Hand-over after the visit to a builder of handling machines.

The customer moves four closely spaced pushers, each on its own command. They need a pneumatic cylinder unit with four independent rods and position sensors. Expected volume is 200 units a year.

**What each rod must do**
- Stroke 120 mm, driven by air both ways.
- 85 N out and in at 6 bar.
- Move 1 kg at 500 mm/s and stop it at both ends without help from the machine. The machine guides the load, but up to 10 N can still act sideways on the rod's tip.
- Give a 24 V signal when the rod is fully in.

**What it must fit**
- Rods on a square of 18.5 mm.
- Rod ends with an M6 x 1 male thread to ISO 6432. With the rods in, their tips stand 34 mm in front of the mounting face.
- Four M5 screws come through the machine's plate into the unit, on a square of 40 mm centred on the rods.
- Room behind the plate: 220 mm long, 100 mm wide and 60 mm high, air fittings included. Tubes and cables may run on to the rear.
- Air tubes of 6 mm outside diameter. The valves and exhaust throttles are in the machine.
- M8 three-pin sockets, reached with 1.5 m of cable.

**Conditions**
- Filtered air, 1 to 10 bar.
- Up to 100 °C around the unit.
- At most 1.2 kg, with fittings and cables.
- The customer's fitters must be able to renew the seals in their workshop.

The maker is a mid-sized pneumatics firm. It has sawing, turning, milling, grinding, sheet-metal work, moulding and surface treatment in house or close by, and regular suppliers for castings, sections, tube, seals, fittings, magnets and electrical parts.

## Design

**Bore: between the force and the pitch**

The pull sets the bore, because the rod takes area away. At 6 bar a 12 mm bore gives 113 mm² x 0.6 = 68 N even on the push side, short of 85 N. A 20 mm bore does not fit a pitch of 18.5 mm. That leaves 16 mm. With a 6 mm rod it gives 201 mm² and 121 N out, 173 mm² and 104 N in. Seal friction takes 10 to 20% of that, so the pull is tight and goes into the check.

At 10 bar each rod pushes with 201 N. That pressure sets the load case for threads, clamping and stops.

**Four tubes between two shared blocks**

Four standard round cylinders on a bracket are the obvious start. Their M16 nose nuts are 24 mm across flats, wider than the pitch.

A solid aluminium body with four bores would fit. In the section of the end blocks, with sensor slots cut in, its 137 mm middle weighs about 650 g. Tubes, tie rods and rails together weigh about 360 g. The unit would come to about 1.3 kg, over the limit. A slimmer body would save weight, but it still has four bores about nine diameters deep, and one bad bore scraps the piece.

So four stainless tubes stand between a front and a rear block, held by four tie rods. Rolling the tube ends into the blocks would save the tie rods, but then the seals could not be renewed.

The blocks are 55 x 52 mm, milled from 6061 bar at this volume and anodised. The front one is 25 mm thick, the rear one 15 mm, with 137 mm between them.

**Sealing tubes that stand 1 mm apart**

The tubes are 17.46 mm outside, so 1.04 mm separates them. Their seats of 17.6 mm leave 0.9 mm of metal, too little for O-ring grooves around the outside. The seals therefore go inside.

Each tube end sits on a turned end ring. One O-ring seals the ring's spigot in the bore. Another seals the back of its flange against the block, in a gland 1.1 mm deep that squeezes its 1.5 mm cord by 27%. The flange is clamped between tube and seat.

Four tubes under one pair of blocks must be equally long, so a unit's set is faced within 0.02 mm. The tie rods' shoulders stop short of both blocks, so the tubes set the spacing. At 1.2 N m each M5 nut gives 1.2 / (0.2 x 0.005) = 1.2 kN, six times its 201 N share of the air load. The rear stops load the tie rods harder: if all four pistons strike at once, each rod takes up to 0.85 kN, still below its clamping force.

**Rod, bush and guide ring under 10 N sideways**

With the rod out, its tip is 164 mm from the middle of the bush, and the piston's guide ring is 23.5 mm behind that. A side load of 10 N becomes 10 x 164 / 23.5 = 70 N on the ring and 80 N on the bush. The ring sees 70 / (15.94 x 4.1) = 1.1 MPa and the bush 80 / (6 x 9.6) = 1.4 MPa. Both are light for PTFE-based bearings.

The rod is 303 stainless, ground to 5.97 mm. Its bending stress is 1,640 N mm / 20.9 mm³ = 79 MPa and its tip bends by 1.4 mm, to which play in the bearings adds about 0.3 mm. With 201 N of push on a tip 2 mm out of line, the stress is (1,640 + 201 x 2) / 20.9 + 201 / 28 = 105 MPa, under half of the 240 MPa or so at which 303 yields. With its tip free the rod buckles at about 1 kN. Bush seat and tube seat are bored in one set-up, so that rod and piston run in line.

**A piston built on the rod**

The piston has two turned aluminium halves. The front half sits against the rod's shoulder, and the rear half screws onto an M4 stud and clamps it. Each carries a U-cup, and a ring magnet lies between them. The split lets the closed magnet ring in between the seals. Together the halves are 14.6 mm long. The rear thread is blind, so no air passes along it. A small O-ring seals the front half on the rod.

At 0.7 N m the stud is clamped with about 0.9 kN. The hardest stop pulls on it with about 0.65 kN: 0.85 kN at the buffer less 201 N of air.

**Stopping 1 kg at each end**

The load and the rod with its piston carry 0.5 x 1.05 x 0.5² = 0.13 J. Air cushions would handle that, but they need a plunger, a seal and a needle screw at eight ends, in blocks whose sides already hold ports and sensor slots. A rubber ring standing 2 mm out of each end ring should be enough. By estimate it gives 1.3 mm at 10 bar, so it takes 0.13 J + 201 N x 1.3 mm = 0.39 J. Grooves in its face let air reach the whole piston at the start of the next stroke.

**Air in, tubes out to the rear**

Eight bought swivel elbows screw into M5 ports on the two sides. Drillings of 2.5 mm lead from each port to one chamber. At 500 mm/s the air in them moves at 201 x 500 / 4.9 = 20 m/s, which is modest.

The rear ports are only 10 mm apart and the elbow sleeves are 10.5 mm across, so the tubes there leave at diverging angles. Corner pockets in the rear block take the nuts, which stay within its 15 mm.

**Knowing that a rod is home**

A bought reed switch sits beside each retracted magnet, in a T-slot rail let into the blocks. Stainless 304 lets the field through; a carbon steel tube would shield it. The magnet is of the bonded kind. I estimate 5 mT at its own switch and 1.4 mT from the other three magnets. The cables leave to the rear, carry two marker sleeves each and end in M8 plugs. None crosses a moving joint.

**Heat**

Nitrile seals are marginal at 100 °C, so seals and buffers are FKM. The guide ring is slit because PTFE grows more than its clearance. Each rail is screwed at the front only, and its rear tongue slides under ledges in the rear block.

Common switches with a lamp, PVC marker sleeves and plain nylon ties are not rated for 100 °C. The switches are therefore bare reed contacts on two wires, rated with their cables for 120 °C. Having no lamp, they are set by watching the machine's input. The markers are printed heat-shrink sleeves for 135 °C, and the cable tie is heat-stabilised nylon for 105 °C.

**Assembly and renewal of seals**

Bushes, rod seals, front end rings and tie rods go into the front block. Each rod enters from the front, stud first, so its M6 thread and flats never pass the seal. The piston is built on it, then tube and rear end ring follow. The rear block and nuts close the unit. Rails, elbows, switches and plugs come last.

For new piston seals, four nuts come off and the rear block slides off the rail tongues. This opens all four cylinders at once. A rod seal also needs the bonded piston unscrewed, warm.

**Check against the brief**

- **Stroke, pitch, rod ends, tip position and mounting:** met. The stroke is 120 mm between first contacts with the buffers; air then presses the rods slightly further.
- **85 N at 6 bar:** met outward, with 97 to 109 N after friction. Inward it is 83 to 93 N, so it is missed by 2 N at the highest friction. The pitch allows no larger standard bore. Before release the piston and rod seals must therefore give way to low-friction ones that keep the whole drag at 6 bar to 18 N, which leaves 104 - 18 = 86 N; this has to be measured, and lighter lips may wear sooner or leak more at 1 bar.
- **1 kg at 500 mm/s, stopped at both ends:** to be tested, cold and at 100 °C, because buffer travel is an estimate.
- **10 N sideways:** met, with 1.4 mm of bend and about 0.3 mm of play at full stroke. The rods can also turn, so the machine must hold the tools' angle.
- **Room:** met with the elbows turned to the rear: 194 mm long, 86.5 mm wide over the elbows and 52 mm high. In the model one rear elbow still points up at 60°, which would lead its tube out of the 60 mm height; it must be swivelled down to 3°, like the one opposite.
- **Mass:** met by estimate, about 1.0 kg.
- **Air from 1 to 10 bar:** to be tested, for leaks at 10 bar and for free running at 1 bar, where a rod pulls with 173 mm² x 0.1 = 17 N before friction. The present seals drag with up to 21 N on the way in at 6 bar, so the low-friction ones must also be chosen to stay below 17 N at 1 bar.
- **Tubes:** met, 6 mm.
- **Home signal:** to be tested for crosstalk between neighbouring magnets. The extended end has no switch.
- **Plugs and cable:** met, M8 three-pin on about 1.8 m.
- **100 °C:** met for seals, guides, magnets, switches, cables, marker sleeves and the cable tie. Missed for the plugs, which have no such rating; hotter-rated ones must be found before release. Not shown for the elbows and the type label, whose ratings the suppliers must still state.
- **Seal renewal:** met, with the extra work on rod seals.

The model does not have these changes yet: it still has the present piston and rod seals, the plugs that are not rated for 100 °C, and the rear elbow that points up.

design.py (build123d, millimetres) builds the pieces and their assembly, and ends with product, the parts list, where each made piece names the folder of its shop programs. Its other words: bodies: what moves as one, the first standing still; joins: how the copies of a body hold; joints: a tree, each at 0 in the pose drawn; flexible: thin and springy; stops: copies that meet at the end of a range; cables: drawn only; order: each copy with the way it comes from, and how far; show: about six seconds of the product at work; hosted: borne by the machine named in part_of; part_of: the larger machine; in_place: wound, tied or threaded where it sits; yearly: how many are made in a year; spec: the ratings, loads, sizes and flows of such a product; drives: what moves each axis; tools: tool points with their payload. Part 1 of 2:

FILE: design.py
"""Four-rod pneumatic cylinder unit: 4 x 16 bore, 120 stroke, double acting, with one reed switch a cylinder."""
import math

from build123d import *


# Cylinders. The rods point to -x; the front face of the front block is x = 0.
BORE, STROKE = 16, 120
PITCH = 18.5  # two by two
WORK_BAR, MOST_BAR = 6, 10
SPEED = 500  # mm/s, set by the machine's exhaust throttles
PAYLOAD = 1  # kg that a rod moves; the machine guides it
SIDE_LOAD = 10  # N at most across a rod's tip, which bends it 1.4 at full stroke

# Both blocks
WIDTH, HEIGHT, BEVEL = 55, 52, 5.5
SLOT_W, SLOT_DEPTH = 8.5, 7  # take the sensor rails
GAP = 137  # clear between the blocks
EDGE, LEAD_IN = 0.2, 0.3  # broken edges; chamfers of seats and spigots
SEAT_D, SEAT_DEPTH = 17.6, 5  # centres an end ring's flange and clears the drawn barrel; a block's four are equal within 0.01
GLAND_D, GLAND_DEPTH = 15.8, 1.1  # in each seat's floor; holds the face seal by its rim
AIR_D = 2.5  # air drillings
PORT_D, PORT_PITCH, PORT_TAPPED, PORT_DRILLED = 5, 0.8, 6, 8.5  # M5 air ports
TIE_SQUARE = 40

# Front block
FRONT_L = 25
FRONT_PORT_AT = 16.5  # from the front face, level with each rod
SEAL_LIP_D, SEAL_LIP_L = 8.5, 1  # keeps the rod seal in
SEAL_GROOVE_D, SEAL_GROOVE_L = 10, 3
WEB_D, WEB_L = 6.5, 1  # between rod seal and bush
TIE_TAPPED = 11.5
MOUNT_D, MOUNT_PITCH, MOUNT_TAPPED = 5, 0.8, 10  # M5 mounting holes in line with the tie rods
RAIL_TAPPED, RAIL_DRILLED = 4.1, 4.8

# Rear block: a plate that carries a raised cross
REAR_L, PLATE_L = 15, 9
ARM_H = 21
POCKET_R = 3.5
REAR_PORT_AT, REAR_PORT_PITCH = 10.5, 10  # from the inner face; one above the other
TIE_HOLE = 5.5
LEDGE_OVER, LEDGE_T, LEDGE_WAY = 1.8, 1, 6.5  # two ledges over each slot's floor hold the rail's tongue down; the switch passes between them
LEDGE_AT, LEDGE_R = 7, 1.75  # from the inner face

# Barrel: 11/16 inch tube, its bore sized in one pass to H8 and polished to Ra 0.4. The four of a unit are faced to one length within 0.02.
BARREL_D = 17.46
BARREL_LEAD, BARREL_LEAD_L = 0.4, 1.1  # 20 degrees; its mouth is 16.8, the thickest barrel seal 16.6

# End ring
SPIGOT_D, SPIGOT_L = 15.95, 3.4
FLANGE_D, FLANGE_T = 17.55, 0.8  # within 0.01; it lies between the barrel's rim and the seat's floor
NOSE_D, NOSE_L, FUNNEL_D, THROAT_D = 11.6, 1, 9.8, 8
ORING_CORD, ORING_GROOVE_D, ORING_GROOVE_AT, ORING_GROOVE_L = 1, 14.45, 0.8, 1.5
BARREL_ORING = 14  # inside diameter
# The face seals under the flanges also take up length. Squeezed 27% behind the longest barrel, they keep 21% behind one that is 0.18 shorter,
# and clamp that one with 60 N, three times the piston's drag.
GLAND_ORING, GLAND_CORD = 13, 1.5
RECESS_D, RECESS_DEPTH = 12.2, 2.5
UNDERCUT_D, UNDERCUT_L = 12.8, 1.6

# Buffer: FKM of 90 Shore A, 4.5 high, of which 2 stand out of the end ring
# It stops the payload from full speed with the air still pushing: 0.26 J in 1.1 mm at 6 bar; 0.39 J in 1.3 mm, with 0.85 kN, at 10 bar.
AIR_GROOVES, AIR_GROOVE_W, AIR_GROOVE_DEPTH = 4, 1.2, 0.8

# Piston rod: its end is that of ISO 6432 for this bore
ROD_D = 5.97  # runs in a bush of 6
ROD_OUT = 34
ROD_THREAD, ROD_THREAD_PITCH, ROD_THREAD_L = 6, 1, 16
CREST_UNDER = 0.04  # the crests of both threads lie within 6g, under the rod and under the pilot
RELIEF_D, RELIEF_L = 4.5, 2
FLATS, ROD_FLATS_L = 5, 4
TIP_CHAMFER = 0.7
ROD_LEAD_D, ROD_LEAD_L = 5.6, 0.7  # the rod goes in from the front, stud first, and this cone opens the seal's lips
STUD, STUD_PITCH, STUD_L, STUD_CHAMFER = 4, 0.7, 11.4, 0.5  # M4; 0.7 N m gives 0.9 kN, and the hardest stop pulls with 0.65 kN
PILOT_D, PILOT_L = 3.97, 4.2  # centres the piston
STUD_RELIEF_D, STUD_RELIEF_L = 3.1, 1.4
ROD_TURNS = (-40, 50, 50, 50)  # the rods are free to turn

# Piston with its seals, magnet and guide ring
PISTON_D, FACE_L, LAND_L = 15.4, 1.2, 1
CUP_ID, CUP_GROOVE_L, CUP_H = 10, 2.8, 2.6
SKIRT_D, SKIRT_ID = 13.9, 12.2  # covers the magnet and backs the guide ring over its whole width
HUB_SEAT_D, HUB_D, HUB_IN = 8, 7.9, 2.5
HUB_RECESS_D, HUB_RECESS_L = 4.2, 1
HUB_TAPPED, HUB_DRILLED = 8.5, 9.6  # blind, so that no air gets along the thread behind the seals
CENTRE_GLAND_D, CENTRE_GLAND_L, CENTRE_LEAD = 5.5, 1.6, 0.4
PIN_HOLE_D, PIN_HOLE_DEPTH, PIN_CIRCLE = 1.5, 2, 6.8  # for a face spanner
MAGNET_D, MAGNET_L, MAGNET_ROOM = 12, 3, 3.1  # 5 mT at its own switch; the other three magnets together give 1.4 mT there
GUIDE_D, GUIDE_L, GUIDE_ROOM = 15.94, 4.5, 4.6
GUIDE_SLIT = 1.6  # the ring grows 0.6 round its rim at 120 C
LIP_PRESS = 0.15  # each sealing lip is drawn so far into what it presses on

# Rod bush: wrapped, lined with PTFE
BUSH_SEAT_D, BUSH_D, BUSH_WALL, BUSH_L = 8, 8.04, 1, 10  # ISO 3547, drawn as sold; its H7 seat closes the bore to 6, which leaves the rod 0.03
BUSH_LEAD, BUSH_JOINT = 0.6, 0.15

# Tie rod and nut
TIE_D, TIE_THREAD, TIE_PITCH = 6, 5, 0.8
TIE_IN = 10  # set so deep in the front block, and locked
TIE_BARE, TIE_SHORT = 2.5, 0.5  # from the front block and from the rear block to the shank's shoulders
TIE_FLATS_AT, TIE_FLATS_L = 15, 10
TIE_TURNS = (-55, 50, 0, -55)
NUT_AF, NUT_H, NUT_TURN = 8, 4.7, 5  # ISO 4032 M5; 1.2 N m gives 1.2 kN a rod, six times its share of the air's load at 10 bar

# Sensor rail: T-slot 8 for cylinder switches
# The two lower rails and switches mirror the upper ones
RAIL_W, RAIL_H, RAIL_L, RAIL_AT = 8.3, 6.2, 165, 2
RAIL_FLOOR, RAIL_LIP, RAIL_R = 1.6, 1, 0.4
TONGUE_L = 4  # the floor runs on under the rear block's ledges, where it slides as the rail grows with heat or the block is drawn off
T_MOUTH, T_WIDTH = 5.1, 6.4
NOTCH_AT, NOTCH_W = 16.5, 6.5  # from the front face; the rail's screw sits in it
RAIL_SCREW, RAIL_SCREW_PITCH, RAIL_SCREW_L, RAIL_HOLE = 2.5, 0.45, 5, 2.9
SCREW_HEAD_D, SCREW_HEAD_H, SCREW_KEY = 4.7, 1.4, 1.5  # ISO 7380 M2.5

# Reed switch
SENSOR_AT, SENSOR_L, SENSOR_H, SENSOR_PLAY = 138, 30, 4.4, 0.2
SET_SCREW, SET_SCREW_PITCH, SET_SCREW_L, SET_SCREW_AT, SET_SCREW_KEY = 3, 0.5, 4, 4, 1.5
CABLE_D, CABLE_IN = 2.8, 4

# Push-in elbow, M5 to 6 mm tube
TUBE_D, TUBE_IN = 6, 11
ELBOW_THREAD_L, ELBOW_SEAL_D, ELBOW_SEAL_T = 4, 7.8, 0.5
ELBOW_HEX, ELBOW_HEX_H = 8, 2.5
STEM_D, STEM_L, ELBOW_BEAD = 4.5, 4, 0.4  # the body swivels on the stem; beads keep body and collar on
KNEE_D, KNEE_H, ELBOW_REACH = 7.5, 10.5, 21
SLEEVE_D, SLEEVE_FROM, SLEEVE_TO, SLEEVE_CONE, SLEEVE_BLEND = 10.5, 8, 19.3, 1.5, 2
COLLAR_D, COLLAR_T, COLLET_D, COLLET_IN = 10, 1.1, 7.6, 5
FRONT_AIMS, REAR_AIMS = (-22, 22, -5, -7), (60, 3, -5, -9)  # each tube's angle above +x

# M8 plug, A-coded, three pins; lengths from its tip
PLUG_THREAD, PLUG_THREAD_L, PLUG_L = 8, 7, 42
KNURL_D, KNURL_L, KNURL_TEETH, KNURL_ROWS, KNURL_DEPTH = 13.2, 7.5, 24, 6, 0.35
PLUG_COLLAR_D, PLUG_COLLAR_AF, PLUG_COLLAR_L = 13, 12, 3.2
SHELL_D, SHELL_ID, SHELL_L = 11.8, 9, 21
CAP_D, CAP_AF, SHELL_PITCH = 11.4, 10.4, 0.5
RING_BEAD_D, RING_BEAD_AT, RING_BEAD_L = 8, 9, 1  # keeps the coupling ring on
PIN_AT, PIN_L = 1.5, 23
CUP_D, CUP_BORE, PIN_D, PIN_SPOTS = 6.5, 5.6, 1, [(1.47, 0.85), (-1.47, 0.85), (0, -1.7)]
PLUGS = [((197, -69, 6.6), 38, 0), ((217, -85, 14), 19, 11), ((231, -125, 6.6), -23, 0), ((237, -150, 18), -36, 15)]  # tip, heading, rise

# Marker sleeve, type label and cable tie
MARKER_L, MARKER_ID, MARKER_WALL = 23, 2.9, 0.4
LABEL_AT, LABEL_L, LABEL_T, LABEL_ARC = 40, 18.5, 0.1, 200
STRAP_W, STRAP_T, STRAP_LOOP = 2.5, 1, 15
STRAP_HEAD, STRAP_TAIL, STRAP_TURN = (3.6, 4.6, 4.6), [(37, 7), (51, 20)], 17  # the tail is left uncut

# The cables lie in one coil, clockwise. Stations, from the tie on: mean radius, half width, height of the bundle's middle.
COIL_AT, TIE_ANGLE, BUNDLE_R = (160, -170), -155, 6
STATIONS = [(52, 6, 8.5), (54.5, 6.5, 11.5), (56.5, 8, 15), (56, 8.5, 16), (48, 8.5, 16), (48.5, 9.5, 10), (53, 9, 8), (55, 7, 7.5)]
# The turns lie side by side on an S through the bundle's section, and move on by four places a turn: place, share of the bundle's radius, angle.
LAY = [(-1, 1.6, 90), (0, 1, 75), (5, 1, -75), (6, 0.55, -112), (9, 0.55, -247), (10, -0.55, -247), (13, -0.55, -112), (14, -1, -75), (19, -1, 75)]
COIL_TURNS = 4
# Each cable: its first place in the lay, its plug, its way to the coil and from it. The second and third points of each way carry a marker sleeve.
ROUTES = [
    (2, 1, [(183, -12, 47), (194, -23, 41), (205, -42, 32), (219, -67, 26), (229, -98, 24), (238, -149, 24), (240, -180, 16), (223, -211, 11), (185, -229, 13)],
     [(113, -162, 2), (124, -129, 2), (143, -115, 2), (162, -106, 3)]),
    (1, 3, [(186, 6, 46), (198, -12, 37), (208, -33, 25), (219, -62, 18), (229, -108, 20), (233, -141, 25), (235, -163, 22), (222, -205, 15), (178, -225, 16)],
     [(121, -163, 4), (141, -133, 4), (163, -123, 4), (185, -120, 5)]),
    (0, 2, [(190, 6, 3), (208, -8, 4), (221, -28, 4), (228, -59, 8), (229, -87, 10), (230, -124, 12.3), (231, -146, 3), (229, -171, 8), (208, -203, 17), (174, -221, 18)],
     [(115, -168, 9), (119, -151, 6), (131, -131, 4), (150, -116, 4), (174, -106, 4)]),
    (3, 0, [(194, -9, 3), (213, -31, 6), (222, -54, 7), (225, -80, 8), (226, -105, 12), (227, -123, 12.3), (227, -144, 2), (225, -169, 4), (211, -208, 8), (182, -230, 10)],
     [(109, -165, 2), (116, -128, 2), (133, -111, 2), (151, -104, 3)]),
]

# Sizes that follow
MID = HEIGHT / 2
REAR_AT = FRONT_L + GAP
RIB_W = PITCH - SLOT_W
BARREL_IN = SEAT_DEPTH - FLANGE_T
BARREL_L = GAP + 2 * BARREL_IN
RING_L = SPIGOT_L + FLANGE_T
RING_IN = SEAT_DEPTH - RING_L  # from a block's inner face to its end rings' faces
BUSH_AT = SEAL_LIP_L + SEAL_GROOVE_L + WEB_L
BUSH_ID = BUSH_SEAT_D - 2 * BUSH_WALL  # as fitted
ROD_CREST, STUD_CREST = ROD_THREAD - CREST_UNDER, STUD - CREST_UNDER
HALF_L = FACE_L + CUP_GROOVE_L + LAND_L
MAGNET_AT = HALF_L + GUIDE_ROOM - MAGNET_ROOM
HUB_L = HUB_IN + MAGNET_ROOM
PISTON_L = 2 * HALF_L + GUIDE_ROOM
BUFFER_OUT = (GAP + 2 * RING_IN - STROKE - PISTON_L) / 2
PISTON_AT = FRONT_L - RING_IN + BUFFER_OUT + STROKE
SHOULDER_AT = ROD_OUT + PISTON_AT
ROD_L = SHOULDER_AT + STUD_L
TIE_L = TIE_IN + GAP + REAR_L
SHANK_FROM, SHANK_TO = TIE_IN + TIE_BARE, TIE_IN + GAP - TIE_SHORT
RAIL_SEAT = MID - SLOT_DEPTH
SENSOR_SEAT = RAIL_FLOOR + SENSOR_PLAY
CORNERS = [(-1, 1), (1, 1), (1, -1), (-1, -1)]  # upper near, upper far, lower far, lower near
AXES = [(s * PITCH / 2, t * PITCH / 2) for s, t in CORNERS]
TIES = [(s * TIE_SQUARE / 2, t * TIE_SQUARE / 2) for s, t in CORNERS]
REAR_WAYS = [(s * PITCH / 2, t * REAR_PORT_PITCH / 2) for s, t in CORNERS]
UP = (Align.CENTER, Align.CENTER, Align.MIN)
DOWN = (Align.CENTER, Align.CENTER, Align.MAX)


def half_section(points):
    """A sketch of (diameter, z) points, to be revolved about z."""
    with BuildSketch(Plane.XZ) as section:
        Polygon(*[(d / 2, z) for d, z in points], align=None)
    return section.sketch


def drilling(d, depth, point=True):
    """A drilled hole from z = 0 down, with a point of 118 degrees or a flat floor."""
    tip = d / 2 / math.tan(math.radians(59)) if point else 0
    with BuildPart(mode=Mode.PRIVATE) as hole:
        revolve(half_section([(0, 0), (d, 0), (d, -depth), (0, -depth - tip)]), Axis.Z)
    return hole.part


def tapping(d, pitch, tapped, drilled, point=True):
    """A tapped hole from z = 0 down, with a countersunk mouth."""
    with BuildPart(mode=Mode.PRIVATE) as hole:
        add(drilling(d - pitch, drilled, point))
        revolve(half_section([(0, 0), (d + 2 * EDGE, 0), (d, -EDGE), (d, -tapped), (0, -tapped)]), Axis.Z)
    return hole.part


def barrel_seat():
    """The seat with its lead-in, and the face seal's gland, from z = 0 down."""
    floor = SEAT_DEPTH + GLAND_DEPTH
    with BuildPart(mode=Mode.PRIVATE) as seat:
        revolve(half_section([(0, 0), (SEAT_D + 2 * LEAD_IN, 0), (SEAT_D, -LEAD_IN), (SEAT_D, -SEAT_DEPTH),
                              (GLAND_D, -SEAT_DEPTH), (GLAND_D, -floor), (0, -floor)]), Axis.Z)
    return seat.part


def block_outline():
    with BuildSketch() as outline:
        Rectangle(WIDTH, HEIGHT)
        chamfer(outline.vertices(), BEVEL)
    return outline.sketch


def rail_slots():
    with BuildSketch() as slots:
        with GridLocations(PITCH, HEIGHT, 2, 2):
            Rectangle(SLOT_W, 2 * SLOT_DEPTH)
            RegularPolygon(SLOT_W / 2 + EDGE, 4)  # breaks the slot's edges
    return slots.sketch


def make_front_block():
    """z = 0 is the front face."""
    with BuildPart() as block:
        extrude(block_outline(), FRONT_L)
        chamfer(block.faces().filter_by(Axis.Z).edges(), EDGE)
        extrude(rail_slots(), FRONT_L, mode=Mode.SUBTRACT)
        with Locations(*[(x, y, FRONT_L) for x, y in AXES]):
            add(barrel_seat(), mode=Mode.SUBTRACT)
        with BuildPart(mode=Mode.PRIVATE) as rod_way:  # seal lip and groove, web, bush seat
            web, floor = SEAL_LIP_L + SEAL_GROOVE_L, FRONT_L - SEAT_DEPTH - GLAND_DEPTH
            revolve(half_section([(0, 0), (SEAL_LIP_D + 2 * LEAD_IN, 0), (SEAL_LIP_D, LEAD_IN), (SEAL_LIP_D, SEAL_LIP_L), (SEAL_GROOVE_D, SEAL_LIP_L),
                                  (SEAL_GROOVE_D, web), (WEB_D, web), (WEB_D, BUSH_AT), (BUSH_SEAT_D, BUSH_AT), (BUSH_SEAT_D, floor - LEAD_IN),
                                  (BUSH_SEAT_D + 2 * LEAD_IN, floor), (0, floor)]), Axis.Z)
        with Locations(*AXES):
            add(rod_way.part, mode=Mode.SUBTRACT)
        with Locations(*[(x, y, FRONT_L) for x, y in TIES]):
            add(tapping(TIE_THREAD, TIE_PITCH, TIE_TAPPED, FRONT_L), mode=Mode.SUBTRACT)
        with Locations(*[Plane((x, y, 0), z_dir=(0, 0, -1)) for x, y in TIES]):
            add(tapping(MOUNT_D, MOUNT_PITCH, MOUNT_TAPPED, MOUNT_TAPPED + 1), mode=Mode.SUBTRACT)
        with Locations(*[Plane((s * WIDTH / 2, t * PITCH / 2, FRONT_PORT_AT), z_dir=(s, 0, 0)) for s, t in CORNERS]):
            add(tapping(PORT_D, PORT_PITCH, PORT_TAPPED, PORT_DRILLED), mode=Mode.SUBTRACT)
            add(drilling(AIR_D, (WIDTH - PITCH) / 2), mode=Mode.SUBTRACT)
        with Locations(*[Plane((s * PITCH / 2, t * RAIL_SEAT, NOTCH_AT), z_dir=(0, t, 0)) for s, t in CORNERS]):
            add(tapping(RAIL_SCREW, RAIL_SCREW_PITCH, RAIL_TAPPED, RAIL_DRILLED, point=False), mode=Mode.SUBTRACT)
    return block.part


def make_rear_block():
    """z = 0 is the inner face."""
    with BuildPart() as block:
        extrude(block_outline(), REAR_L)
        chamfer(block.faces().filter_by(Axis.Z).edges(), EDGE)
        with BuildSketch(Plane.XY.offset(PLATE_L)):  # pockets for the nuts leave the cross
            with GridLocations(RIB_W + WIDTH, ARM_H + HEIGHT, 2, 2):
                RectangleRounded(WIDTH, HEIGHT, POCKET_R)
        extrude(amount=REAR_L - PLATE_L, mode=Mode.SUBTRACT)
        extrude(rail_slots(), REAR_L, mode=Mode.SUBTRACT)
        with BuildSketch(*[Plane((s * PITCH / 2, t * (RAIL_SEAT + LEDGE_OVER), 0), x_dir=(-t, 0, 0), z_dir=(0, t, 0)) for s, t in CORNERS]):  # ledges
            Rectangle(SLOT_W, PLATE_L, align=(Align.CENTER, Align.MIN))
            RectangleRounded(SLOT_W, 2 * LEDGE_AT, LEDGE_R, mode=Mode.SUBTRACT)
            Rectangle(LEDGE_WAY, 2 * REAR_L, mode=Mode.SUBTRACT)
        extrude(amount=LEDGE_T)
        with Locations(*[Plane((x, y, 0), z_dir=(0, 0, -1)) for x, y in AXES]):
            add(barrel_seat(), mode=Mode.SUBTRACT)
        with Locations(*TIES):
            Cylinder(TIE_HOLE / 2, REAR_L, align=UP, mode=Mode.SUBTRACT)
            Cone(TIE_HOLE / 2 + LEAD_IN, TIE_HOLE / 2, LEAD_IN, align=UP, mode=Mode.SUBTRACT)
        with Locations(*[Plane((x, y, 0), z_dir=(0, 0, -1)) for x, y in REAR_WAYS]):
            add(drilling(AIR_D, REAR_PORT_AT + AIR_D / 2), mode=Mode.SUBTRACT)
        with Locations(*[Plane((s * WIDTH / 2, t * REAR_PORT_PITCH / 2, REAR_PORT_AT), z_dir=(s, 0, 0)) for s, t in CORNERS]):
            add(tapping(PORT_D, PORT_PITCH, PORT_TAPPED, PORT_DRILLED), mode=Mode.SUBTRACT)
            add(drilling(AIR_D, (WIDTH - PITCH) / 2), mode=Mode.SUBTRACT)
    return block.part


def make_barrel():
    with BuildPart() as barrel:
        mouth = BORE + 2 * BARREL_LEAD
        revolve(half_section([(mouth, 0), (BARREL_D, 0), (BARREL_D, BARREL_L), (mouth, BARREL_L), (BORE, BARREL_L - BARREL_LEAD_L), (BORE, BARREL_LEAD_L)]), Axis.Z)
    return barrel.part


def make_end_ring():
    """Seals a barrel end to its block and carries the buffer. z = 0 faces the piston."""
    end = RING_L + NOSE_L
    with BuildPart() as ring:
        Cylinder(SPIGOT_D / 2, SPIGOT_L, align=UP)
        chamfer(ring.edges().group_by(Axis.Z)[0], LEAD_IN)
        with Locations((0, 0, SPIGOT_L)):
            Cylinder(FLANGE_D / 2, FLANGE_T, align=UP)
        with Locations((0, 0, RING_L)):  # the inner wall of the face seal's gland
            Cylinder(NOSE_D / 2, NOSE_L, align=UP)
        chamfer(ring.edges().group_by(Axis.Z)[-1], EDGE)
        with BuildSketch(Plane.XY.offset(ORING_GROOVE_AT)):  # O-ring groove
            Circle(SPIGOT_D)
            Circle(ORING_GROOVE_D / 2, mode=Mode.SUBTRACT)
        extrude(amount=ORING_GROOVE_L, mode=Mode.SUBTRACT)
        Cylinder(THROAT_D / 2, end, align=UP, mode=Mode.SUBTRACT)
        Cylinder(RECESS_D / 2, RECESS_DEPTH, align=UP, mode=Mode.SUBTRACT)
        Cone(RECESS_D / 2 + LEAD_IN, RECESS_D / 2, LEAD_IN, align=UP, mode=Mode.SUBTRACT)
        with Locations((0, 0, RECESS_DEPTH)):
            Cylinder(UNDERCUT_D / 2, UNDERCUT_L, align=DOWN, mode=Mode.SUBTRACT)
        with Locations((0, 0, end)):  # gathers the air from the block's drilling
            Cone(THROAT_D / 2, FUNNEL_D / 2, (FUNNEL_D - THROAT_D) / 2, align=DOWN, mode=Mode.SUBTRACT)
    return ring.part


def make_buffer():
    """z = 0 lies on the floor of the recess. Air passes through the grooves while the piston rests on its face."""
    height = RECESS_DEPTH + BUFFER_OUT
    with BuildPart() as buffer:
        Cylinder(RECESS_D / 2, height, align=UP)
        Cylinder(UNDERCUT_D / 2, UNDERCUT_L, align=UP)  # the bead that snaps in
        chamfer(buffer.edges().group_by(Axis.Z)[0], LEAD_IN)
        Cylinder(THROAT_D / 2, height, align=UP, mode=Mode.SUBTRACT)
        with BuildSketch(Plane.XY.offset(height)):
            with PolarLocations(RECESS_D / 2, AIR_GROOVES):
                Rectangle(RECESS_D / 2, AIR_GROOVE_W)
        extrude(amount=-AIR_GROOVE_DEPTH, mode=Mode.SUBTRACT)
    return buffer.part


def make_piston_rod():
    """z = 0 is the threaded tip."""
    relief, stud_relief = ROD_THREAD_L - RELIEF_L, SHOULDER_AT + PILOT_L
    with BuildPart() as rod:
        revolve(half_section([(0, 0), (ROD_CREST - 2 * TIP_CHAMFER, 0), (ROD_CREST, TIP_CHAMFER), (ROD_CREST, relief - (ROD_CREST - RELIEF_D) / 2),
                              (RELIEF_D, relief), (RELIEF_D, ROD_THREAD_L), (ROD_D - 2 * LEAD_IN, ROD_THREAD_L), (ROD_D, ROD_THREAD_L + LEAD_IN),
                              (ROD_D, SHOULDER_AT - ROD_LEAD_L), (ROD_LEAD_D, SHOULDER_AT), (PILOT_D, SHOULDER_AT), (PILOT_D, stud_relief),
                              (STUD_RELIEF_D, stud_relief), (STUD_RELIEF_D, stud_relief + STUD_RELIEF_L), (STUD_CREST, stud_relief + STUD_RELIEF_L),
                              (STUD_CREST, ROD_L - STUD_CHAMFER), (STUD_CREST - 2 * STUD_CHAMFER, ROD_L), (0, ROD_L)]), Axis.Z)
        with Locations((0, 0, ROD_THREAD_L)), GridLocations(FLATS + ROD_D, 0, 2, 1):  # wrench flats
            Box(ROD_D, ROD_D, ROD_FLATS_L, align=UP, mode=Mode.SUBTRACT)
    return rod.part


def piston_half():
    """What both halves share, from the face that meets the buffer: land, cup groove, land."""
    with BuildPart(mode=Mode.PRIVATE) as half:
        Cylinder(PISTON_D / 2, HALF_L, align=UP)
        chamfer(half.edges().group_by(Axis.Z)[0], LEAD_IN)
        with BuildSketch(Plane.XY.offset(FACE_L)):
            Circle(PISTON_D)
            Circle(CUP_ID / 2, mode=Mode.SUBTRACT)
        extrude(amount=CUP_GROOVE_L, mode=Mode.SUBTRACT)
    return half.part


def make_piston_front():
    """Its skirt carries the guide ring; inside lie the magnet, the rear half's hub and the centre seal."""
    end = HALF_L + GUIDE_L
    with BuildPart() as piston:
        add(piston_half())
        with Locations((0, 0, HALF_L)):
            Cylinder(SKIRT_D / 2, GUIDE_L, align=UP)
        chamfer(piston.edges().group_by(Axis.Z)[-1], EDGE)
        Cylinder(STUD / 2, end, align=UP, mode=Mode.SUBTRACT)
        Cone(STUD / 2 + LEAD_IN, STUD / 2, LEAD_IN, align=UP, mode=Mode.SUBTRACT)
        with Locations((0, 0, end)):
            Cylinder(SKIRT_ID / 2, end - MAGNET_AT, align=DOWN, mode=Mode.SUBTRACT)
            Cone(SKIRT_ID / 2, SKIRT_ID / 2 + LEAD_IN, LEAD_IN, align=DOWN, mode=Mode.SUBTRACT)
        with Locations((0, 0, MAGNET_AT)):
            Cylinder(HUB_SEAT_D / 2, HUB_IN, align=DOWN, mode=Mode.SUBTRACT)
            Cone(HUB_SEAT_D / 2, HUB_SEAT_D / 2 + LEAD_IN, LEAD_IN, align=DOWN, mode=Mode.SUBTRACT)
        with Locations((0, 0, MAGNET_AT - HUB_IN)):
            Cylinder(CENTRE_GLAND_D / 2, CENTRE_GLAND_L, align=DOWN, mode=Mode.SUBTRACT)
            Cone(CENTRE_GLAND_D / 2, CENTRE_GLAND_D / 2 + CENTRE_LEAD, CENTRE_LEAD, align=DOWN, mode=Mode.SUBTRACT)
    return piston.part


def make_piston_rear():
    """Its hub carries the magnet, and is screwed and bonded onto the rod's stud."""
    with BuildPart() as piston:
        add(piston_half())
        Cylinder(HUB_D / 2, HALF_L + HUB_L, align=UP)
        chamfer(piston.edges().group_by(Axis.Z)[-1], LEAD_IN)
        with Locations((0, 0, HALF_L + HUB_L)):
            add(drilling(STUD - STUD_PITCH, HUB_DRILLED, point=False), mode=Mode.SUBTRACT)
            Cylinder(STUD / 2, HUB_TAPPED, align=DOWN, mode=Mode.SUBTRACT)
            Cylinder(HUB_RECESS_D / 2, HUB_RECESS_L, align=DOWN, mode=Mode.SUBTRACT)
        with Locations(*[Plane((s * PIN_CIRCLE / 2, 0, 0), z_dir=(0, 0, -1)) for s in (-1, 1)]):
            add(drilling(PIN_HOLE_D, PIN_HOLE_DEPTH), mode=Mode.SUBTRACT)
    return piston.part


def make_guide_ring():
    with BuildPart() as ring:
        Cylinder(GUIDE_D / 2, GUIDE_L, align=UP)
        chamfer(ring.edges().filter_by(GeomType.CIRCLE), EDGE)
        Cylinder(SKIRT_D / 2, GUIDE_L, align=UP, mode=Mode.SUBTRACT)
        with Locations((GUIDE_D / 2, 0, 0)):
            Box(GUIDE_D / 2, GUIDE_SLIT, GUIDE_L, align=UP, mode=Mode.SUBTRACT)
    return ring.part


def make_tie_rod():
    """z = 0 is the end in the front block; M5 at both ends."""
    with BuildPart() as rod:
        with Locations((0, 0, SHANK_FROM)):
            Cylinder(TIE_D / 2, SHANK_TO - SHANK_FROM, align=UP)
        chamfer(rod.edges().filter_by(GeomType.CIRCLE), LEAD_IN)
        Cylinder(TIE_THREAD / 2, TIE_L, align=UP)
        ends = rod.edges().group_by(Axis.Z)
        chamfer(ends[0] + ends[-1], TIP_CHAMFER)
        with Locations((0, 0, TIE_FLATS_AT)), GridLocations(FLATS + TIE_D, 0, 2, 1):
            Box(TIE_D, TIE_D, TIE_FLATS_L, align=UP, mode=Mode.SUBTRACT)
    return rod.part


def rail_section():
    base = (Align.CENTER, Align.MIN)
    with BuildSketch() as section:
        Rectangle(RAIL_W, RAIL_H, align=base)
        with Locations((0, RAIL_FLOOR)):
            Rectangle(T_WIDTH, RAIL_H - RAIL_FLOOR - RAIL_LIP, align=base, mode=Mode.SUBTRACT)
            Rectangle(T_MOUTH, RAIL_H, align=base, mode=Mode.SUBTRACT)
        rows = section.vertices().group_by(Axis.Y)
        fillet(rows[0] + rows[1] + rows[-1], RAIL_R)
    return section.sketch


def make_sensor_rail():
    """Along z, open toward +y."""
    with BuildPart() as rail:
        extrude(rail_section(), RAIL_L + TONGUE_L)
        with Locations((0, RAIL_FLOOR, RAIL_L)):  # leaves the floor as a tongue
            Box(2 * RAIL_W, RAIL_H, TONGUE_L, align=(Align.CENTER, Align.MIN, Align.MIN), mode=Mode.SUBTRACT)
        with Locations(Plane((0, RAIL_FLOOR, NOTCH_AT - RAIL_AT), x_dir=(1, 0, 0), z_dir=(0, 1, 0))):
            Box(2 * RAIL_W, NOTCH_W, RAIL_H, align=UP, mode=Mode.SUBTRACT)
            Cylinder(RAIL_HOLE / 2, RAIL_FLOOR, align=DOWN, mode=Mode.SUBTRACT)
    return rail.part


def make_bush():
    with BuildPart() as bush:
        Cylinder(BUSH_D / 2, BUSH_L, align=UP)
        chamfer(bush.edges().filter_by(GeomType.CIRCLE), BUSH_LEAD, EDGE, reference=bush.faces().filter_by(GeomType.CYLINDER)[0])
        Cylinder(BUSH_D / 2 - BUSH_WALL, BUSH_L, align=UP, mode=Mode.SUBTRACT)
        chamfer(bush.edges().filter_by(GeomType.CIRCLE).group_by(SortBy.RADIUS)[0], EDGE)
        with Locations((BUSH_D / 2, 0, 0)):
            Box(BUSH_D / 2, BUSH_JOINT, BUSH_L, align=UP, mode=Mode.SUBTRACT)
    return bush.part


def make_rod_seal():
    """The wiper lip looks out at z = 0; the U opens toward the air."""
    a, h, inner, outer = SEAL_LIP_L, SEAL_GROOVE_L - 0.2, ROD_D - 2 * LIP_PRESS, SEAL_GROOVE_D + 2 * LIP_PRESS
    middle = (inner + outer) / 2
    with BuildPart() as seal:
        revolve(half_section([(inner, 0), (inner + 1, 0), (middle, a), (SEAL_GROOVE_D, a), (SEAL_GROOVE_D, a + h / 2), (outer, a + 0.85 * h), (outer - 0.5, a + h),
                              (middle + 0.9, a + h), (middle, a + h / 2), (middle - 0.9, a + h), (inner + 0.5, a + h), (inner, a + 0.85 * h),
                              (ROD_D + 0.3, a + h / 2), (ROD_D + 0.3, a)]), Axis.Z)
    return seal.part


def make_piston_seal():
    """U-cup: the heel is at z = 0, the lips open toward +z."""
    inner, outer, h = CUP_ID - 2 * LIP_PRESS, BORE + 2 * LIP_PRESS, CUP_H
    middle = (inner + outer) / 2
    with BuildPart() as seal:
        revolve(half_section([(CUP_ID, 0), (PISTON_D, 0), (PISTON_D, 0.4 * h), (outer, 0.85 * h), (outer - 0.6, h), (middle + 1.6, h), (middle + 0.4, h / 2),
                              (middle - 0.4, h / 2), (middle - 1.6, h), (inner + 0.6, h), (inner, 0.85 * h), (CUP_ID, 0.4 * h)]), Axis.Z)
    return seal.part


def make_oring(bore, cord=ORING_CORD):
    with BuildPart() as ring:
        Torus((bore + cord) / 2, cord / 2)
    return ring.part


def make_magnet():
    with BuildPart() as magnet:
        Cylinder(MAGNET_D / 2, MAGNET_L, align=UP)
        Cylinder(HUB_SEAT_D / 2, MAGNET_L, align=UP, mode=Mode.SUBTRACT)
    return magnet.part


def hexagon_body(flats, height):
    """A hexagon from z = 0 up, its corners turned off at 30 degrees."""
    corners = flats / math.cos(math.radians(30))
    fall = (corners - flats) / 2 * math.tan(math.radians(30))
    with BuildPart(mode=Mode.PRIVATE) as body:
        with BuildSketch():
            RegularPolygon(flats / 2, 6, major_radius=False)
        extrude(amount=height)
        revolve(half_section([(0, 0), (flats - 0.1, 0), (corners + 0.1, fall), (corners + 0.1, height - fall), (flats - 0.1, height), (0, height)]), Axis.Z, mode=Mode.INTERSECT)
    return body.part


def make_nut():
    with BuildPart() as nut:
        add(hexagon_body(NUT_AF, NUT_H))
        Cylinder(TIE_THREAD / 2, NUT_H, align=UP, mode=Mode.SUBTRACT)
    return nut.part


def make_rail_screw():
    with BuildPart() as screw:
        with BuildSketch(Plane.XZ):
            with BuildLine():
                rim, top = (SCREW_HEAD_D / 2, 0.25), (0.6 * SCREW_KEY, SCREW_HEAD_H)
                Polyline(top, (0, SCREW_HEAD_H), (0, 0), (SCREW_HEAD_D / 2, 0), rim)
                RadiusArc(top, rim, 0.6 * SCREW_HEAD_D)
            make_face()
        revolve(axis=Axis.Z)
        Cylinder(RAIL_SCREW / 2, RAIL_SCREW_L, align=DOWN)
        chamfer(screw.edges().group_by(Axis.Z)[0], LEAD_IN)
        with BuildSketch(Plane.XY.offset(SCREW_HEAD_H)):
            RegularPolygon(SCREW_KEY / 2, 6, major_radius=False)
        extrude(amount=-SCREW_KEY / 2, mode=Mode.SUBTRACT)
    return screw.part


def make_sensor():
    """Along z with its cable at the far end; y = 0 is its underside. Its shoulders bear under the rail's lips."""
    base = (Align.CENTER, Align.MIN)
    with BuildPart() as sensor:
        with BuildSketch() as section:
            Rectangle(T_WIDTH - SENSOR_PLAY, RAIL_H - RAIL_LIP - SENSOR_SEAT, align=base)
            fillet(section.vertices().group_by(Axis.Y)[0], 1)
            Rectangle(T_MOUTH - SENSOR_PLAY, SENSOR_H, align=base)
        extrude(amount=SENSOR_L)
        chamfer(sensor.faces().sort_by(Axis.Y)[-1].edges(), EDGE)
        with Locations(Plane((0, 0, SET_SCREW_AT), z_dir=(0, 1, 0))):
            Cylinder(SET_SCREW / 2, SENSOR_H, align=UP, mode=Mode.SUBTRACT)
        with Locations((0, SENSOR_H / 2, SENSOR_L)):
            Cylinder(CABLE_D / 2, CABLE_IN, align=DOWN, mode=Mode.SUBTRACT)
    return sensor.part


def make_sensor_screw():
    with BuildPart() as screw:
        Cylinder(SET_SCREW / 2, SET_SCREW_L, align=DOWN)
        chamfer(screw.edges().group_by(Axis.Z)[0], LEAD_IN)
        with BuildSketch():
            RegularPolygon(SET_SCREW_KEY / 2, 6, major_radius=False)
        extrude(amount=-SET_SCREW_KEY, mode=Mode.SUBTRACT)
    return screw.part


def make_elbow_stud():
    """z = 0 is the port's face; the thread points to -z."""
    with BuildPart() as stud:
        with Locations((0, 0, ELBOW_SEAL_T)):
            add(hexagon_body(ELBOW_HEX, ELBOW_HEX_H))
            Cylinder(STEM_D / 2, ELBOW_HEX_H + STEM_L, align=UP)
            Cylinder(PORT_D / 2, ELBOW_THREAD_L + ELBOW_SEAL_T, align=DOWN)
        with Locations((0, 0, ELBOW_SEAL_T + ELBOW_HEX_H + STEM_L)):
            Cylinder(STEM_D / 2 + ELBOW_BEAD, 2 * ELBOW_BEAD, align=DOWN)
        chamfer(stud.edges().group_by(Axis.Z)[0], PORT_PITCH / 2)
        Cylinder(AIR_D / 2, 4 * KNEE_H, mode=Mode.SUBTRACT)
    return stud.part


def make_elbow_seal():
    with BuildPart() as seal:
        Cylinder(ELBOW_SEAL_D / 2, ELBOW_SEAL_T, align=UP)
        Cylinder(PORT_D / 2, ELBOW_SEAL_T, align=UP, mode=Mode.SUBTRACT)
    return seal.part


TUBE_AXIS = Plane((0, 0, KNEE_H), x_dir=(0, 0, -1), z_dir=(1, 0, 0))


def make_elbow_body():
    """The tube goes in from +x."""
    foot = ELBOW_SEAL_T + ELBOW_HEX_H
    with BuildPart() as body:
        with BuildSketch(Plane.XZ):  # neck and round knee
            with BuildLine():
                Polyline((0, KNEE_H + KNEE_D / 2), (0, foot), (KNEE_D / 2, foot), (KNEE_D / 2, KNEE_H))
                RadiusArc((0, KNEE_H + KNEE_D / 2), (KNEE_D / 2, KNEE_H), KNEE_D / 2)
            make_face()
        revolve(axis=Axis.Z)
        with BuildPart(mode=Mode.PRIVATE) as arm:
            revolve(half_section([(0, 0), (KNEE_D - 0.1, 0), (KNEE_D - 0.1, SLEEVE_FROM), (SLEEVE_D, SLEEVE_FROM + SLEEVE_CONE), (SLEEVE_D, SLEEVE_TO - LEAD_IN),
                                  (SLEEVE_D - 2 * LEAD_IN, SLEEVE_TO), (0, SLEEVE_TO)]), Axis.Z)
            fillet(arm.edges().filter_by(GeomType.CIRCLE).group_by(Axis.Z)[1], SLEEVE_BLEND)
        with Locations(TUBE_AXIS):
            add(arm.part)
            Cylinder(AIR_D / 2, SLEEVE_TO, align=UP, mode=Mode.SUBTRACT)
        with Locations(TUBE_AXIS.offset(ELBOW_REACH)):
            Cylinder(TUBE_D / 2 + 0.05, TUBE_IN, align=DOWN, mode=Mode.SUBTRACT)
        with Locations(TUBE_AXIS.offset(SLEEVE_TO)):
            Cylinder(COLLET_D / 2, COLLET_IN, align=DOWN, mode=Mode.SUBTRACT)
        with Locations(TUBE_AXIS.offset(SLEEVE_TO - COLLET_IN + 2 * ELBOW_BEAD)):
            Cylinder(COLLET_D / 2 + ELBOW_BEAD, 4 * ELBOW_BEAD, align=DOWN, mode=Mode.SUBTRACT)
        with Locations((0, 0, foot + STEM_L)):
            Cylinder(STEM_D / 2 + ELBOW_BEAD, 2 * ELBOW_BEAD, align=DOWN, mode=Mode.SUBTRACT)
        with Locations((0, 0, foot)):
            Cylinder(STEM_D / 2, STEM_L, align=UP, mode=Mode.SUBTRACT)
            Cylinder(AIR_D / 2 + 0.2, KNEE_H - foot + AIR_D / 2 + 0.2, align=UP, mode=Mode.SUBTRACT)
    return body.part


def make_elbow_collar():
    with BuildPart() as collar:
        with Locations(TUBE_AXIS.offset(ELBOW_REACH)):
            Cylinder(COLLAR_D / 2, COLLAR_T, align=DOWN)
            fillet(collar.edges().filter_by(GeomType.CIRCLE), LEAD_IN)
            Cylinder(COLLET_D / 2, ELBOW_REACH - SLEEVE_TO + COLLET_IN, align=DOWN)
            with Locations((0, 0, SLEEVE_TO - COLLET_IN - ELBOW_REACH)):
                Cylinder(COLLET_D / 2 + ELBOW_BEAD, 2 * ELBOW_BEAD, align=UP)
            Cylinder(TUBE_D / 2 + 0.05, TUBE_IN, align=DOWN, mode=Mode.SUBTRACT)
        chamfer(collar.faces().sort_by(Axis.X)[-1].inner_wires()[0].edges(), LEAD_IN)
    return collar.part


def make_plug_ring():
    """Coupling ring with a diamond knurl. z = 0 is the plug's tip, and the cable leaves toward +z."""
    rim = 0.6
    step = (KNURL_L - 2 * rim) / KNURL_ROWS
    with BuildPart() as ring:
        for row in range(KNURL_ROWS + 1):
            with BuildSketch(Plane.XY.offset(PLUG_THREAD_L + rim + row * step)):
                Polygon(*[Vector(KNURL_D / 2 - KNURL_DEPTH * ((k + row) % 2), 0).rotate(Axis.Z, 180 * k / KNURL_TEETH) for k in range(2 * KNURL_TEETH)], align=None)
        loft(ruled=True)
        root = KNURL_D - 2 * KNURL_DEPTH - 0.2
        revolve(half_section([(0, 0), (PLUG_THREAD - 1, 0), (PLUG_THREAD, 0.5), (PLUG_THREAD, PLUG_THREAD_L), (root - rim, PLUG_THREAD_L), (root, PLUG_THREAD_L + rim / 2),
                              (root, PLUG_THREAD_L + KNURL_L), (0, PLUG_THREAD_L + KNURL_L)]), Axis.Z)
        Cylinder(CUP_D / 2 + 0.05, PLUG_L, align=UP, mode=Mode.SUBTRACT)
        with Locations((0, 0, RING_BEAD_AT)):
            Cylinder(RING_BEAD_D / 2 + 0.05, RING_BEAD_L + 0.1, mode=Mode.SUBTRACT)
    return ring.part


COLLAR_AT = PLUG_THREAD_L + KNURL_L
SHELL_AT = COLLAR_AT + PLUG_COLLAR_L


def make_plug_insert():
    """Carries the pins in a keyed cup; its collar has spanner flats."""
    with BuildPart() as insert:
        with BuildSketch(Plane.XY.offset(COLLAR_AT)):
            Circle(PLUG_COLLAR_D / 2)
            RegularPolygon(PLUG_COLLAR_AF / 2, 6, major_radius=False, mode=Mode.INTERSECT)
        extrude(amount=PLUG_COLLAR_L)
        with Locations((0, 0, COLLAR_AT)):
            Cylinder(CUP_D / 2, COLLAR_AT - 0.4, align=DOWN)
            Cylinder(SHELL_ID / 2, 2 * PLUG_COLLAR_L, align=UP)
        with Locations((0, 0, RING_BEAD_AT)):
            Cylinder(RING_BEAD_D / 2, RING_BEAD_L)
        with BuildSketch():
            Circle(CUP_BORE / 2)
            with Locations((0, CUP_BORE / 2)):
                Rectangle(0.7, 0.5, mode=Mode.SUBTRACT)
        extrude(amount=PLUG_THREAD_L, mode=Mode.SUBTRACT)
        with Locations(*PIN_SPOTS):
            Cylinder(PIN_D / 2, PLUG_L, align=UP, mode=Mode.SUBTRACT)
    return insert.part


def make_plug_pin():
    with BuildPart() as pin:
        with Locations((0, 0, PIN_AT)):
            Cylinder(PIN_D / 2, PIN_L, align=UP)
        chamfer(pin.edges().group_by(Axis.Z)[0], EDGE)
    return pin.part


def make_plug_shell():
    with BuildPart() as shell:
        with Locations((0, 0, SHELL_AT)):
            Cylinder(SHELL_D / 2, SHELL_L, align=UP)
            chamfer(shell.edges().filter_by(GeomType.CIRCLE), EDGE)
            Cylinder(SHELL_ID / 2, SHELL_L, align=UP, mode=Mode.SUBTRACT)
    return shell.part


def make_plug_cap():
    """The gland screw that grips the cable; its head has spanner flats."""
    head = PLUG_L - SHELL_AT - SHELL_L
    with BuildPart() as cap:
        with Locations((0, 0, PLUG_L)):
            Cylinder(CAP_D / 2, head, align=DOWN)
        chamfer(cap.edges().group_by(Axis.Z)[-1], 1)
        with BuildSketch(Plane.XY.offset(PLUG_L)):
            RegularPolygon(CAP_AF / 2, 6, major_radius=False)
        extrude(amount=-head, mode=Mode.INTERSECT)
        with Locations((0, 0, PLUG_L)):
            Cylinder(SHELL_ID / 2, 2 * CABLE_IN, align=DOWN)
            Cylinder(CABLE_D / 2, 2 * CABLE_IN, align=DOWN, mode=Mode.SUBTRACT)
    return cap.part


def make_marker_sleeve():
    """Printed, and shrunk onto the cable."""
    with BuildPart() as sleeve:
        with BuildSketch():
            Circle(MARKER_ID / 2 + MARKER_WALL)
            Circle(MARKER_ID / 2, mode=Mode.SUBTRACT)
        extrude(amount=MARKER_L / 2, both=True)
    return sleeve.part


def make_label():
    with BuildPart() as label:
        revolve(half_section([(BARREL_D, 0), (BARREL_D + 2 * LABEL_T, 0), (BARREL_D + 2 * LABEL_T, LABEL_L), (BARREL_D, LABEL_L)]), Axis.Z, LABEL_ARC)
    return label.part


def make_cable_tie():
    """The bundle runs along y; head and tail lie toward +x."""
    r = STRAP_LOOP / 2
    with BuildPart() as tie:
        way = [(r + STRAP_T, STRAP_T), *STRAP_TAIL]
        with BuildSketch(Plane.XZ):
            Circle(r + STRAP_T)
            Polygon(*way, *[(x, z + STRAP_T) for x, z in reversed(way)], align=None)
        extrude(amount=STRAP_W / 2, both=True)
        fillet(tie.edges().filter_by(Axis.Z).group_by(Axis.X)[-1], STRAP_T)
        with BuildPart(mode=Mode.PRIVATE) as head:
            Box(*STRAP_HEAD)
            fillet(head.edges(), STRAP_T / 2)
        with Locations((r + STRAP_HEAD[0] / 2, 0, STRAP_T)):
            add(head.part)
        Cylinder(r, 2 * STRAP_W, rotation=(90, 0, 0), mode=Mode.SUBTRACT)
    return tie.part


def along(x, y=0, z=0, turn=0):
    """Lays a piece's z along +x, at y and z from the unit's middle."""
    return Plane((x, y, MID + z), x_dir=(0, 1, 0), z_dir=(1, 0, 0)).location * Rot(Z=turn)


def against(x, y=0, z=0):
    return along(x, y, z) * Rot(X=180)


def in_slot(x, corner, lift=0):
    s, t = corner
    return along(x, s * PITCH / 2, t * (RAIL_SEAT + lift), 0 if t > 0 else 180)


def heading(turn, rise=0):
    return Vector(1, 0, 0).rotate(Axis.Y, -rise).rotate(Axis.Z, turn)


def at_port(x, corner, pitch, aim):
    s, t = corner
    return Plane((x, s * WIDTH / 2, MID + t * pitch / 2), x_dir=heading(0, aim), z_dir=(0, s, 0)).location


def in_coil(station, first):
    """Where the cable that starts at that place in the lay passes a station."""
    place = first + station * len(ROUTES) / len(STATIONS)
    a, b = next((a, b) for a, b in zip(LAY, LAY[1:]) if place <= b[0])
    _, share, angle = (u + (v - u) * (place - a[0]) / (b[0] - a[0]) for u, v in zip(a, b))
    radius, half, height = STATIONS[station % len(STATIONS)]
    angle = math.radians(angle)
    out = heading(TIE_ANGLE - station * 360 / len(STATIONS))
    return Vector(*COIL_AT, height + share * BUNDLE_R * math.sin(angle)) + out * (radius + share * half * math.cos(angle))


def cable(number):
    """From the switch through both marker sleeves and the coil to the plug's pins."""
    place, plug, lead, tail = ROUTES[number]
    start = in_slot(SENSOR_AT + SENSOR_L, CORNERS[number], SENSOR_SEAT + SENSOR_H / 2).position
    turns = [in_coil(station, place) for station in range(-1, COIL_TURNS * len(STATIONS) + 1)]
    ends = [(PLUG_PLACES[plug] * Pos(Z=z)).position for z in (PLUG_L + 1, PIN_AT + PIN_L)]
    points = [start - Vector(1, 0, 0), start + Vector(CABLE_IN, 0, 0), *map(Vector, lead), *turns, *map(Vector, tail), *ends]
    chords = [(b - a).normalized() for a, b in zip(points, points[1:])]
    ways = [chords[0], *((a + b).normalized() for a, b in zip(chords, chords[1:])), chords[-1]]
    for k in (0, 3, len(lead) + len(turns) + 3, len(chords) - 1):  # straight in switch, sleeves and plug
        ways[k] = ways[k + 1] = chords[k]
    return {"d": CABLE_D, "finish": "#7b8388 plastic", "through": [["frame", p, way] for p, way in zip(points, ways)]}


def on_cable(way):
    a, b = Vector(way[1]), Vector(way[2])
    return Plane((a + b) / 2, x_dir=Vector(0, 0, 1).cross(b - a), z_dir=b - a).location

FRONT_RINGS = [against(FRONT_L - RING_IN, y, z) for y, z in AXES]
END_RINGS = FRONT_RINGS + [along(REAR_AT + RING_IN, y, z) for y, z in AXES]
PISTONS = [along(PISTON_AT, y, z) for y, z in AXES]
REAR_HALVES = [against(PISTON_AT + PISTON_L, y, z) for y, z in AXES]
PORTS = [at_port(FRONT_PORT_AT, c, PITCH, aim) for c, aim in zip(CORNERS, FRONT_AIMS)] + [at_port(REAR_AT + REAR_PORT_AT, c, REAR_PORT_PITCH, aim) for c, aim in zip(CORNERS, REAR_AIMS)]
PLUG_PLACES = [Plane(tip, x_dir=heading(turn + 90), z_dir=-heading(turn, rise)).location for tip, turn, rise in PLUGS]
MARKERS = [on_cable(way) for route in ROUTES for way in route[2:]]
TIE_PLACE = Pos(Vector(*COIL_AT, STATIONS[0][2]) + heading(TIE_ANGLE) * STATIONS[0][0]) * Rot(Z=STRAP_TURN)

if __name__ == "__main__":
    barrel, end_ring, buffer, rod, tie_rod, rail = make_barrel(), make_end_ring(), make_buffer(), make_piston_rod(), make_tie_rod(), make_sensor_rail()
    piston_front, piston_rear, guide_ring, magnet = make_piston_front(), make_piston_rear(), make_guide_ring(), make_magnet()
    bush, rod_seal, piston_seal, nut, rail_screw = make_bush(), make_rod_seal(), make_piston_seal(), make_nut(), make_rail_screw()
    barrel_oring, gland_oring, centre_oring = make_oring(BARREL_ORING), make_oring(GLAND_ORING, GLAND_CORD), make_oring(STUD)
    sensor, sensor_screw, marker = make_sensor(), make_sensor_screw(), make_marker_sleeve()
    elbow_stud, elbow_seal, elbow_body, elbow_collar = make_elbow_stud(), make_elbow_seal(), make_elbow_body(), make_elbow_collar()
    plug_ring, plug_insert, plug_pin, plug_shell, plug_cap = make_plug_ring(), make_plug_insert(), make_plug_pin(), make_plug_shell(), make_plug_cap()
    assembly = Compound(children=[
        along(0) * make_front_block(),  # Front block-1
        along(REAR_AT) * make_rear_block(),  # Rear block-1
        *[along(FRONT_L - BARREL_IN, y, z) * barrel for y, z in AXES],  # Barrel
        *[place * end_ring for place in END_RINGS],  # End ring
        *[place * Pos(Z=RECESS_DEPTH) * Rot(X=180) * buffer for place in END_RINGS],  # Buffer
        *[place * Pos(Z=ORING_GROOVE_AT + ORING_GROOVE_L / 2) * barrel_oring for place in END_RINGS],  # Barrel seal
        *[place * Pos(Z=RING_L + GLAND_DEPTH / 2) * gland_oring for place in END_RINGS],  # Seat seal
        *[along(BUSH_AT, y, z) * bush for y, z in AXES],  # Rod bush
        *[along(0, y, z) * rod_seal for y, z in AXES],  # Rod seal
        *[along(-ROD_OUT, y, z, turn) * rod for (y, z), turn in zip(AXES, ROD_TURNS)],  # Piston rod
        *[place * piston_front for place in PISTONS],  # Piston front
        *[place * piston_rear for place in REAR_HALVES],  # Piston rear
        *[place * Pos(Z=FACE_L + CUP_GROOVE_L) * Rot(X=180) * piston_seal for place in PISTONS + REAR_HALVES],  # Piston seal
        *[place * Pos(Z=MAGNET_AT - HUB_IN - CENTRE_GLAND_L / 2) * centre_oring for place in PISTONS],  # Centre seal
        *[place * Pos(Z=MAGNET_AT + (MAGNET_ROOM - MAGNET_L) / 2) * magnet for place in PISTONS],  # Magnet
        *[place * Pos(Z=HALF_L) * guide_ring for place in PISTONS],  # Guide ring
        *[along(FRONT_L - TIE_IN, y, z, turn) * tie_rod for (y, z), turn in zip(TIES, TIE_TURNS)],  # Tie rod
        *[along(REAR_AT + PLATE_L, y, z, NUT_TURN) * nut for y, z in TIES],  # Nut
        *[in_slot(RAIL_AT, corner) * rail for corner in CORNERS],  # Sensor rail
        *[in_slot(NOTCH_AT, corner, RAIL_FLOOR) * Rot(X=-90) * rail_screw for corner in CORNERS],  # Rail screw
        *[in_slot(SENSOR_AT, corner, SENSOR_SEAT) * sensor for corner in CORNERS],  # Sensor
        *[in_slot(SENSOR_AT + SET_SCREW_AT, corner, RAIL_FLOOR + SET_SCREW_L) * Rot(X=-90) * sensor_screw for corner in CORNERS],  # Sensor screw
        *[place * elbow_stud for place in PORTS],  # Elbow stud
        *[place * elbow_seal for place in PORTS],  # Elbow washer
        *[place * elbow_body for place in PORTS],  # Elbow body
        *[place * elbow_collar for place in PORTS],  # Elbow collar
        *[place * plug_ring for place in PLUG_PLACES],  # Plug ring
        *[place * plug_insert for place in PLUG_PLACES],  # Plug insert
        *[place * Pos(x, y) * plug_pin for place in PLUG_PLACES for x, y in PIN_SPOTS],  # Plug pin
        *[place * plug_shell for place in PLUG_PLACES],  # Plug shell
        *[place * plug_cap for place in PLUG_PLACES],  # Plug cap
        *[place * marker for place in MARKERS],  # Marker sleeve
        along(LABEL_AT, *AXES[3], 180 - LABEL_ARC / 2) * make_label(),  # Label-1
        TIE_PLACE * make_cable_tie(),  # Cable tie-1
    ])

FOUR = (1, 2, 3, 4)
FRONTWARD, REARWARD = [-1, 0, 0], [1, 0, 0]
PUSH_AREA = math.pi / 4 * BORE ** 2
PULL_AREA = PUSH_AREA - math.pi / 4 * BUSH_ID ** 2  # the weaker way: 104 N in against 121 N out at 6 bar, of which the seals take 10 to 20%
ELBOW = "push-in elbow M5, 6 mm tube, swivelling, nickel-plated brass, FKM seals, 10 bar"
PLUG = "circular cable plug M8 A, 3 pins, straight, metal shell, 60 V, 3 A"
SWITCH = "reed switch for T-slot 8, normally open, 2 wires, no lamp, 0 to 30 V, 0.5 A, IP67, 120 C, with clamp screw and heat-resistant cable"


def copies(name, numbers=FOUR):
    return [f"{name}-{n}" for n in numbers]


def thread(male, d, pitch, start, end):
    return {"male": male, "d": d, "pitch": pitch, "from": start, "to": end}


def put(names, way, travel):
    return {"put": names, "from": way, "travel": travel}


def end_ring_steps(n):
    inward = REARWARD if n <= 4 else FRONTWARD
    return {"group": f"end ring {n}", "steps": [{"put": [f"End ring-{n}"]}, put([f"Buffer-{n}"], inward, 10), put([f"Barrel seal-{n}"], inward, 10)]}


def half_steps(n):
    return [
        {"group": f"front half {n}", "steps": [{"put": [f"Piston front-{n}"]}, put([f"Piston seal-{n}"], FRONTWARD, 10), put([f"Guide ring-{n}"], REARWARD, 10)]},
        {"group": f"rear half {n}", "steps": [{"put": [f"Piston rear-{n}"]}, put([f"Piston seal-{n + 4}"], REARWARD, 10), put([f"Magnet-{n}"], FRONTWARD, 10)]}]


def cylinder_steps(n):
    """The rod comes from the front, stud first, so that its M6 thread and its flats never pass the seal or the bush. The piston is then built on it."""
    return [put([f"Piston rod-{n}"], FRONTWARD, 165), put([f"@front half {n}"], REARWARD, 20), put([f"Centre seal-{n}"], REARWARD, 20),
            put([f"@rear half {n}"], REARWARD, 20), put(["@labelled barrel" if n == 4 else f"Barrel-{n}"], REARWARD, 150), put([f"@end ring {n + 4}"], REARWARD, 15)]


def mouth(place):
    return (place * TUBE_AXIS.location * Pos(Z=ELBOW_REACH - 2)).position


product = {
    "name": "Four-rod pneumatic cylinder unit 16 x 4 - 120 with position sensors",
    "yearly": 200,
    "part_of": "handling machine, whose input sockets take the plugs",
    "pieces": {
        "Front block": {"folder": "front_block", "material": "aluminium 6061-T6", "finish": "anodised aluminium", "threads": [
            *(thread(False, TIE_THREAD, TIE_PITCH, [x, y, FRONT_L], [x, y, FRONT_L - TIE_TAPPED]) for x, y in TIES),
            *(thread(False, MOUNT_D, MOUNT_PITCH, [x, y, 0], [x, y, MOUNT_TAPPED]) for x, y in TIES)]},
        "Rear block": {"folder": "rear_block", "material": "aluminium 6061-T6", "finish": "anodised aluminium"},
        "Barrel": {"folder": "barrel", "material": "stainless steel 304", "finish": "stainless steel"},
        "End ring": {"folder": "end_ring", "material": "aluminium 6061-T6", "finish": "aluminium"},
        "Buffer": {"folder": "buffer", "material": "rubber FKM", "finish": "black rubber"},
        "Piston rod": {"folder": "piston_rod", "material": "stainless steel 303", "finish": "polished stainless steel", "threads": [
            thread(True, ROD_THREAD, ROD_THREAD_PITCH, [0, 0, 0], [0, 0, ROD_THREAD_L - RELIEF_L]),
            thread(True, STUD, STUD_PITCH, [0, 0, SHOULDER_AT + PILOT_L + STUD_RELIEF_L], [0, 0, ROD_L])]},
        "Piston front": {"folder": "piston_front", "material": "aluminium 6061-T6", "finish": "aluminium"},
        "Piston rear": {"folder": "piston_rear", "material": "aluminium 6061-T6", "finish": "aluminium", "threads": [
            thread(False, STUD, STUD_PITCH, [0, 0, HALF_L + HUB_L - HUB_RECESS_L], [0, 0, HALF_L + HUB_L - HUB_TAPPED])]},
        "Guide ring": {"folder": "guide_ring", "material": "PTFE", "finish": "black plastic"},  # the grade with 25% carbon
        "Tie rod": {"folder": "tie_rod", "material": "stainless steel 303", "finish": "polished stainless steel", "threads": [
            thread(True, TIE_THREAD, TIE_PITCH, [0, 0, 0], [0, 0, SHANK_FROM - 1.5 * TIE_PITCH]),
            thread(True, TIE_THREAD, TIE_PITCH, [0, 0, SHANK_TO + 1.5 * TIE_PITCH], [0, 0, TIE_L])]},
        "Sensor rail": {"folder": "sensor_rail", "material": "aluminium 6063-T6", "finish": "anodised aluminium"},
        "Rod bush": {"bought": "wrapped composite bush 6 x 8 x 10", "material": "mild steel strip with sintered bronze and PTFE lining", "finish": "tin-plated steel", "grams": 1.65},
        "Rod seal": {"bought": "pneumatic rod seal with wiper 6 x 10 x 2.8, FKM u-cup", "material": "rubber FKM", "finish": "black rubber", "grams": 0.3},
        "Piston seal": {"bought": "pneumatic piston seal 16 x 10 x 2.6, FKM u-cup", "material": "rubber FKM", "finish": "black rubber", "grams": 0.5},
        "Barrel seal": {"bought": "ORING 14x1", "material": "rubber FKM"},
        "Seat seal": {"bought": "ORING 13x1.5", "material": "rubber FKM"},
        "Centre seal": {"bought": "ORING 4x1", "material": "rubber FKM"},
        "Magnet": {"bought": "ring magnet 12 x 8 x 3, magnetised along, bonded neodymium, 0.65 T, 150 C", "material": "neodymium", "finish": "black paint", "grams": 1.1},
        "Nut": {"bought": "ISO4032 M5", "finish": "zinc steel"},
        "Rail screw": {"bought": "ISO7380 M2.5x5", "finish": "stainless steel"},
        "Sensor": {"bought": SWITCH, "material": "PA6-GF30", "finish": "#2a2b30 plastic", "grams": 1.5, "threads": [
            thread(False, SET_SCREW, SET_SCREW_PITCH, [0, 0, SET_SCREW_AT], [0, SENSOR_H, SET_SCREW_AT])]},
        "Sensor screw": {"bought": "ISO4026 M3x4", "finish": "stainless steel"},
        "Elbow stud": {"bought": ELBOW, "material": "brass", "finish": "nickel", "grams": 1.8, "threads": [
            thread(True, PORT_D, PORT_PITCH, [0, 0, 0], [0, 0, -ELBOW_THREAD_L])]},
        "Elbow washer": {"bought": ELBOW, "material": "rubber FKM", "finish": "black rubber", "grams": 0.03},
        "Elbow body": {"bought": ELBOW, "material": "brass", "finish": "nickel", "grams": 8},
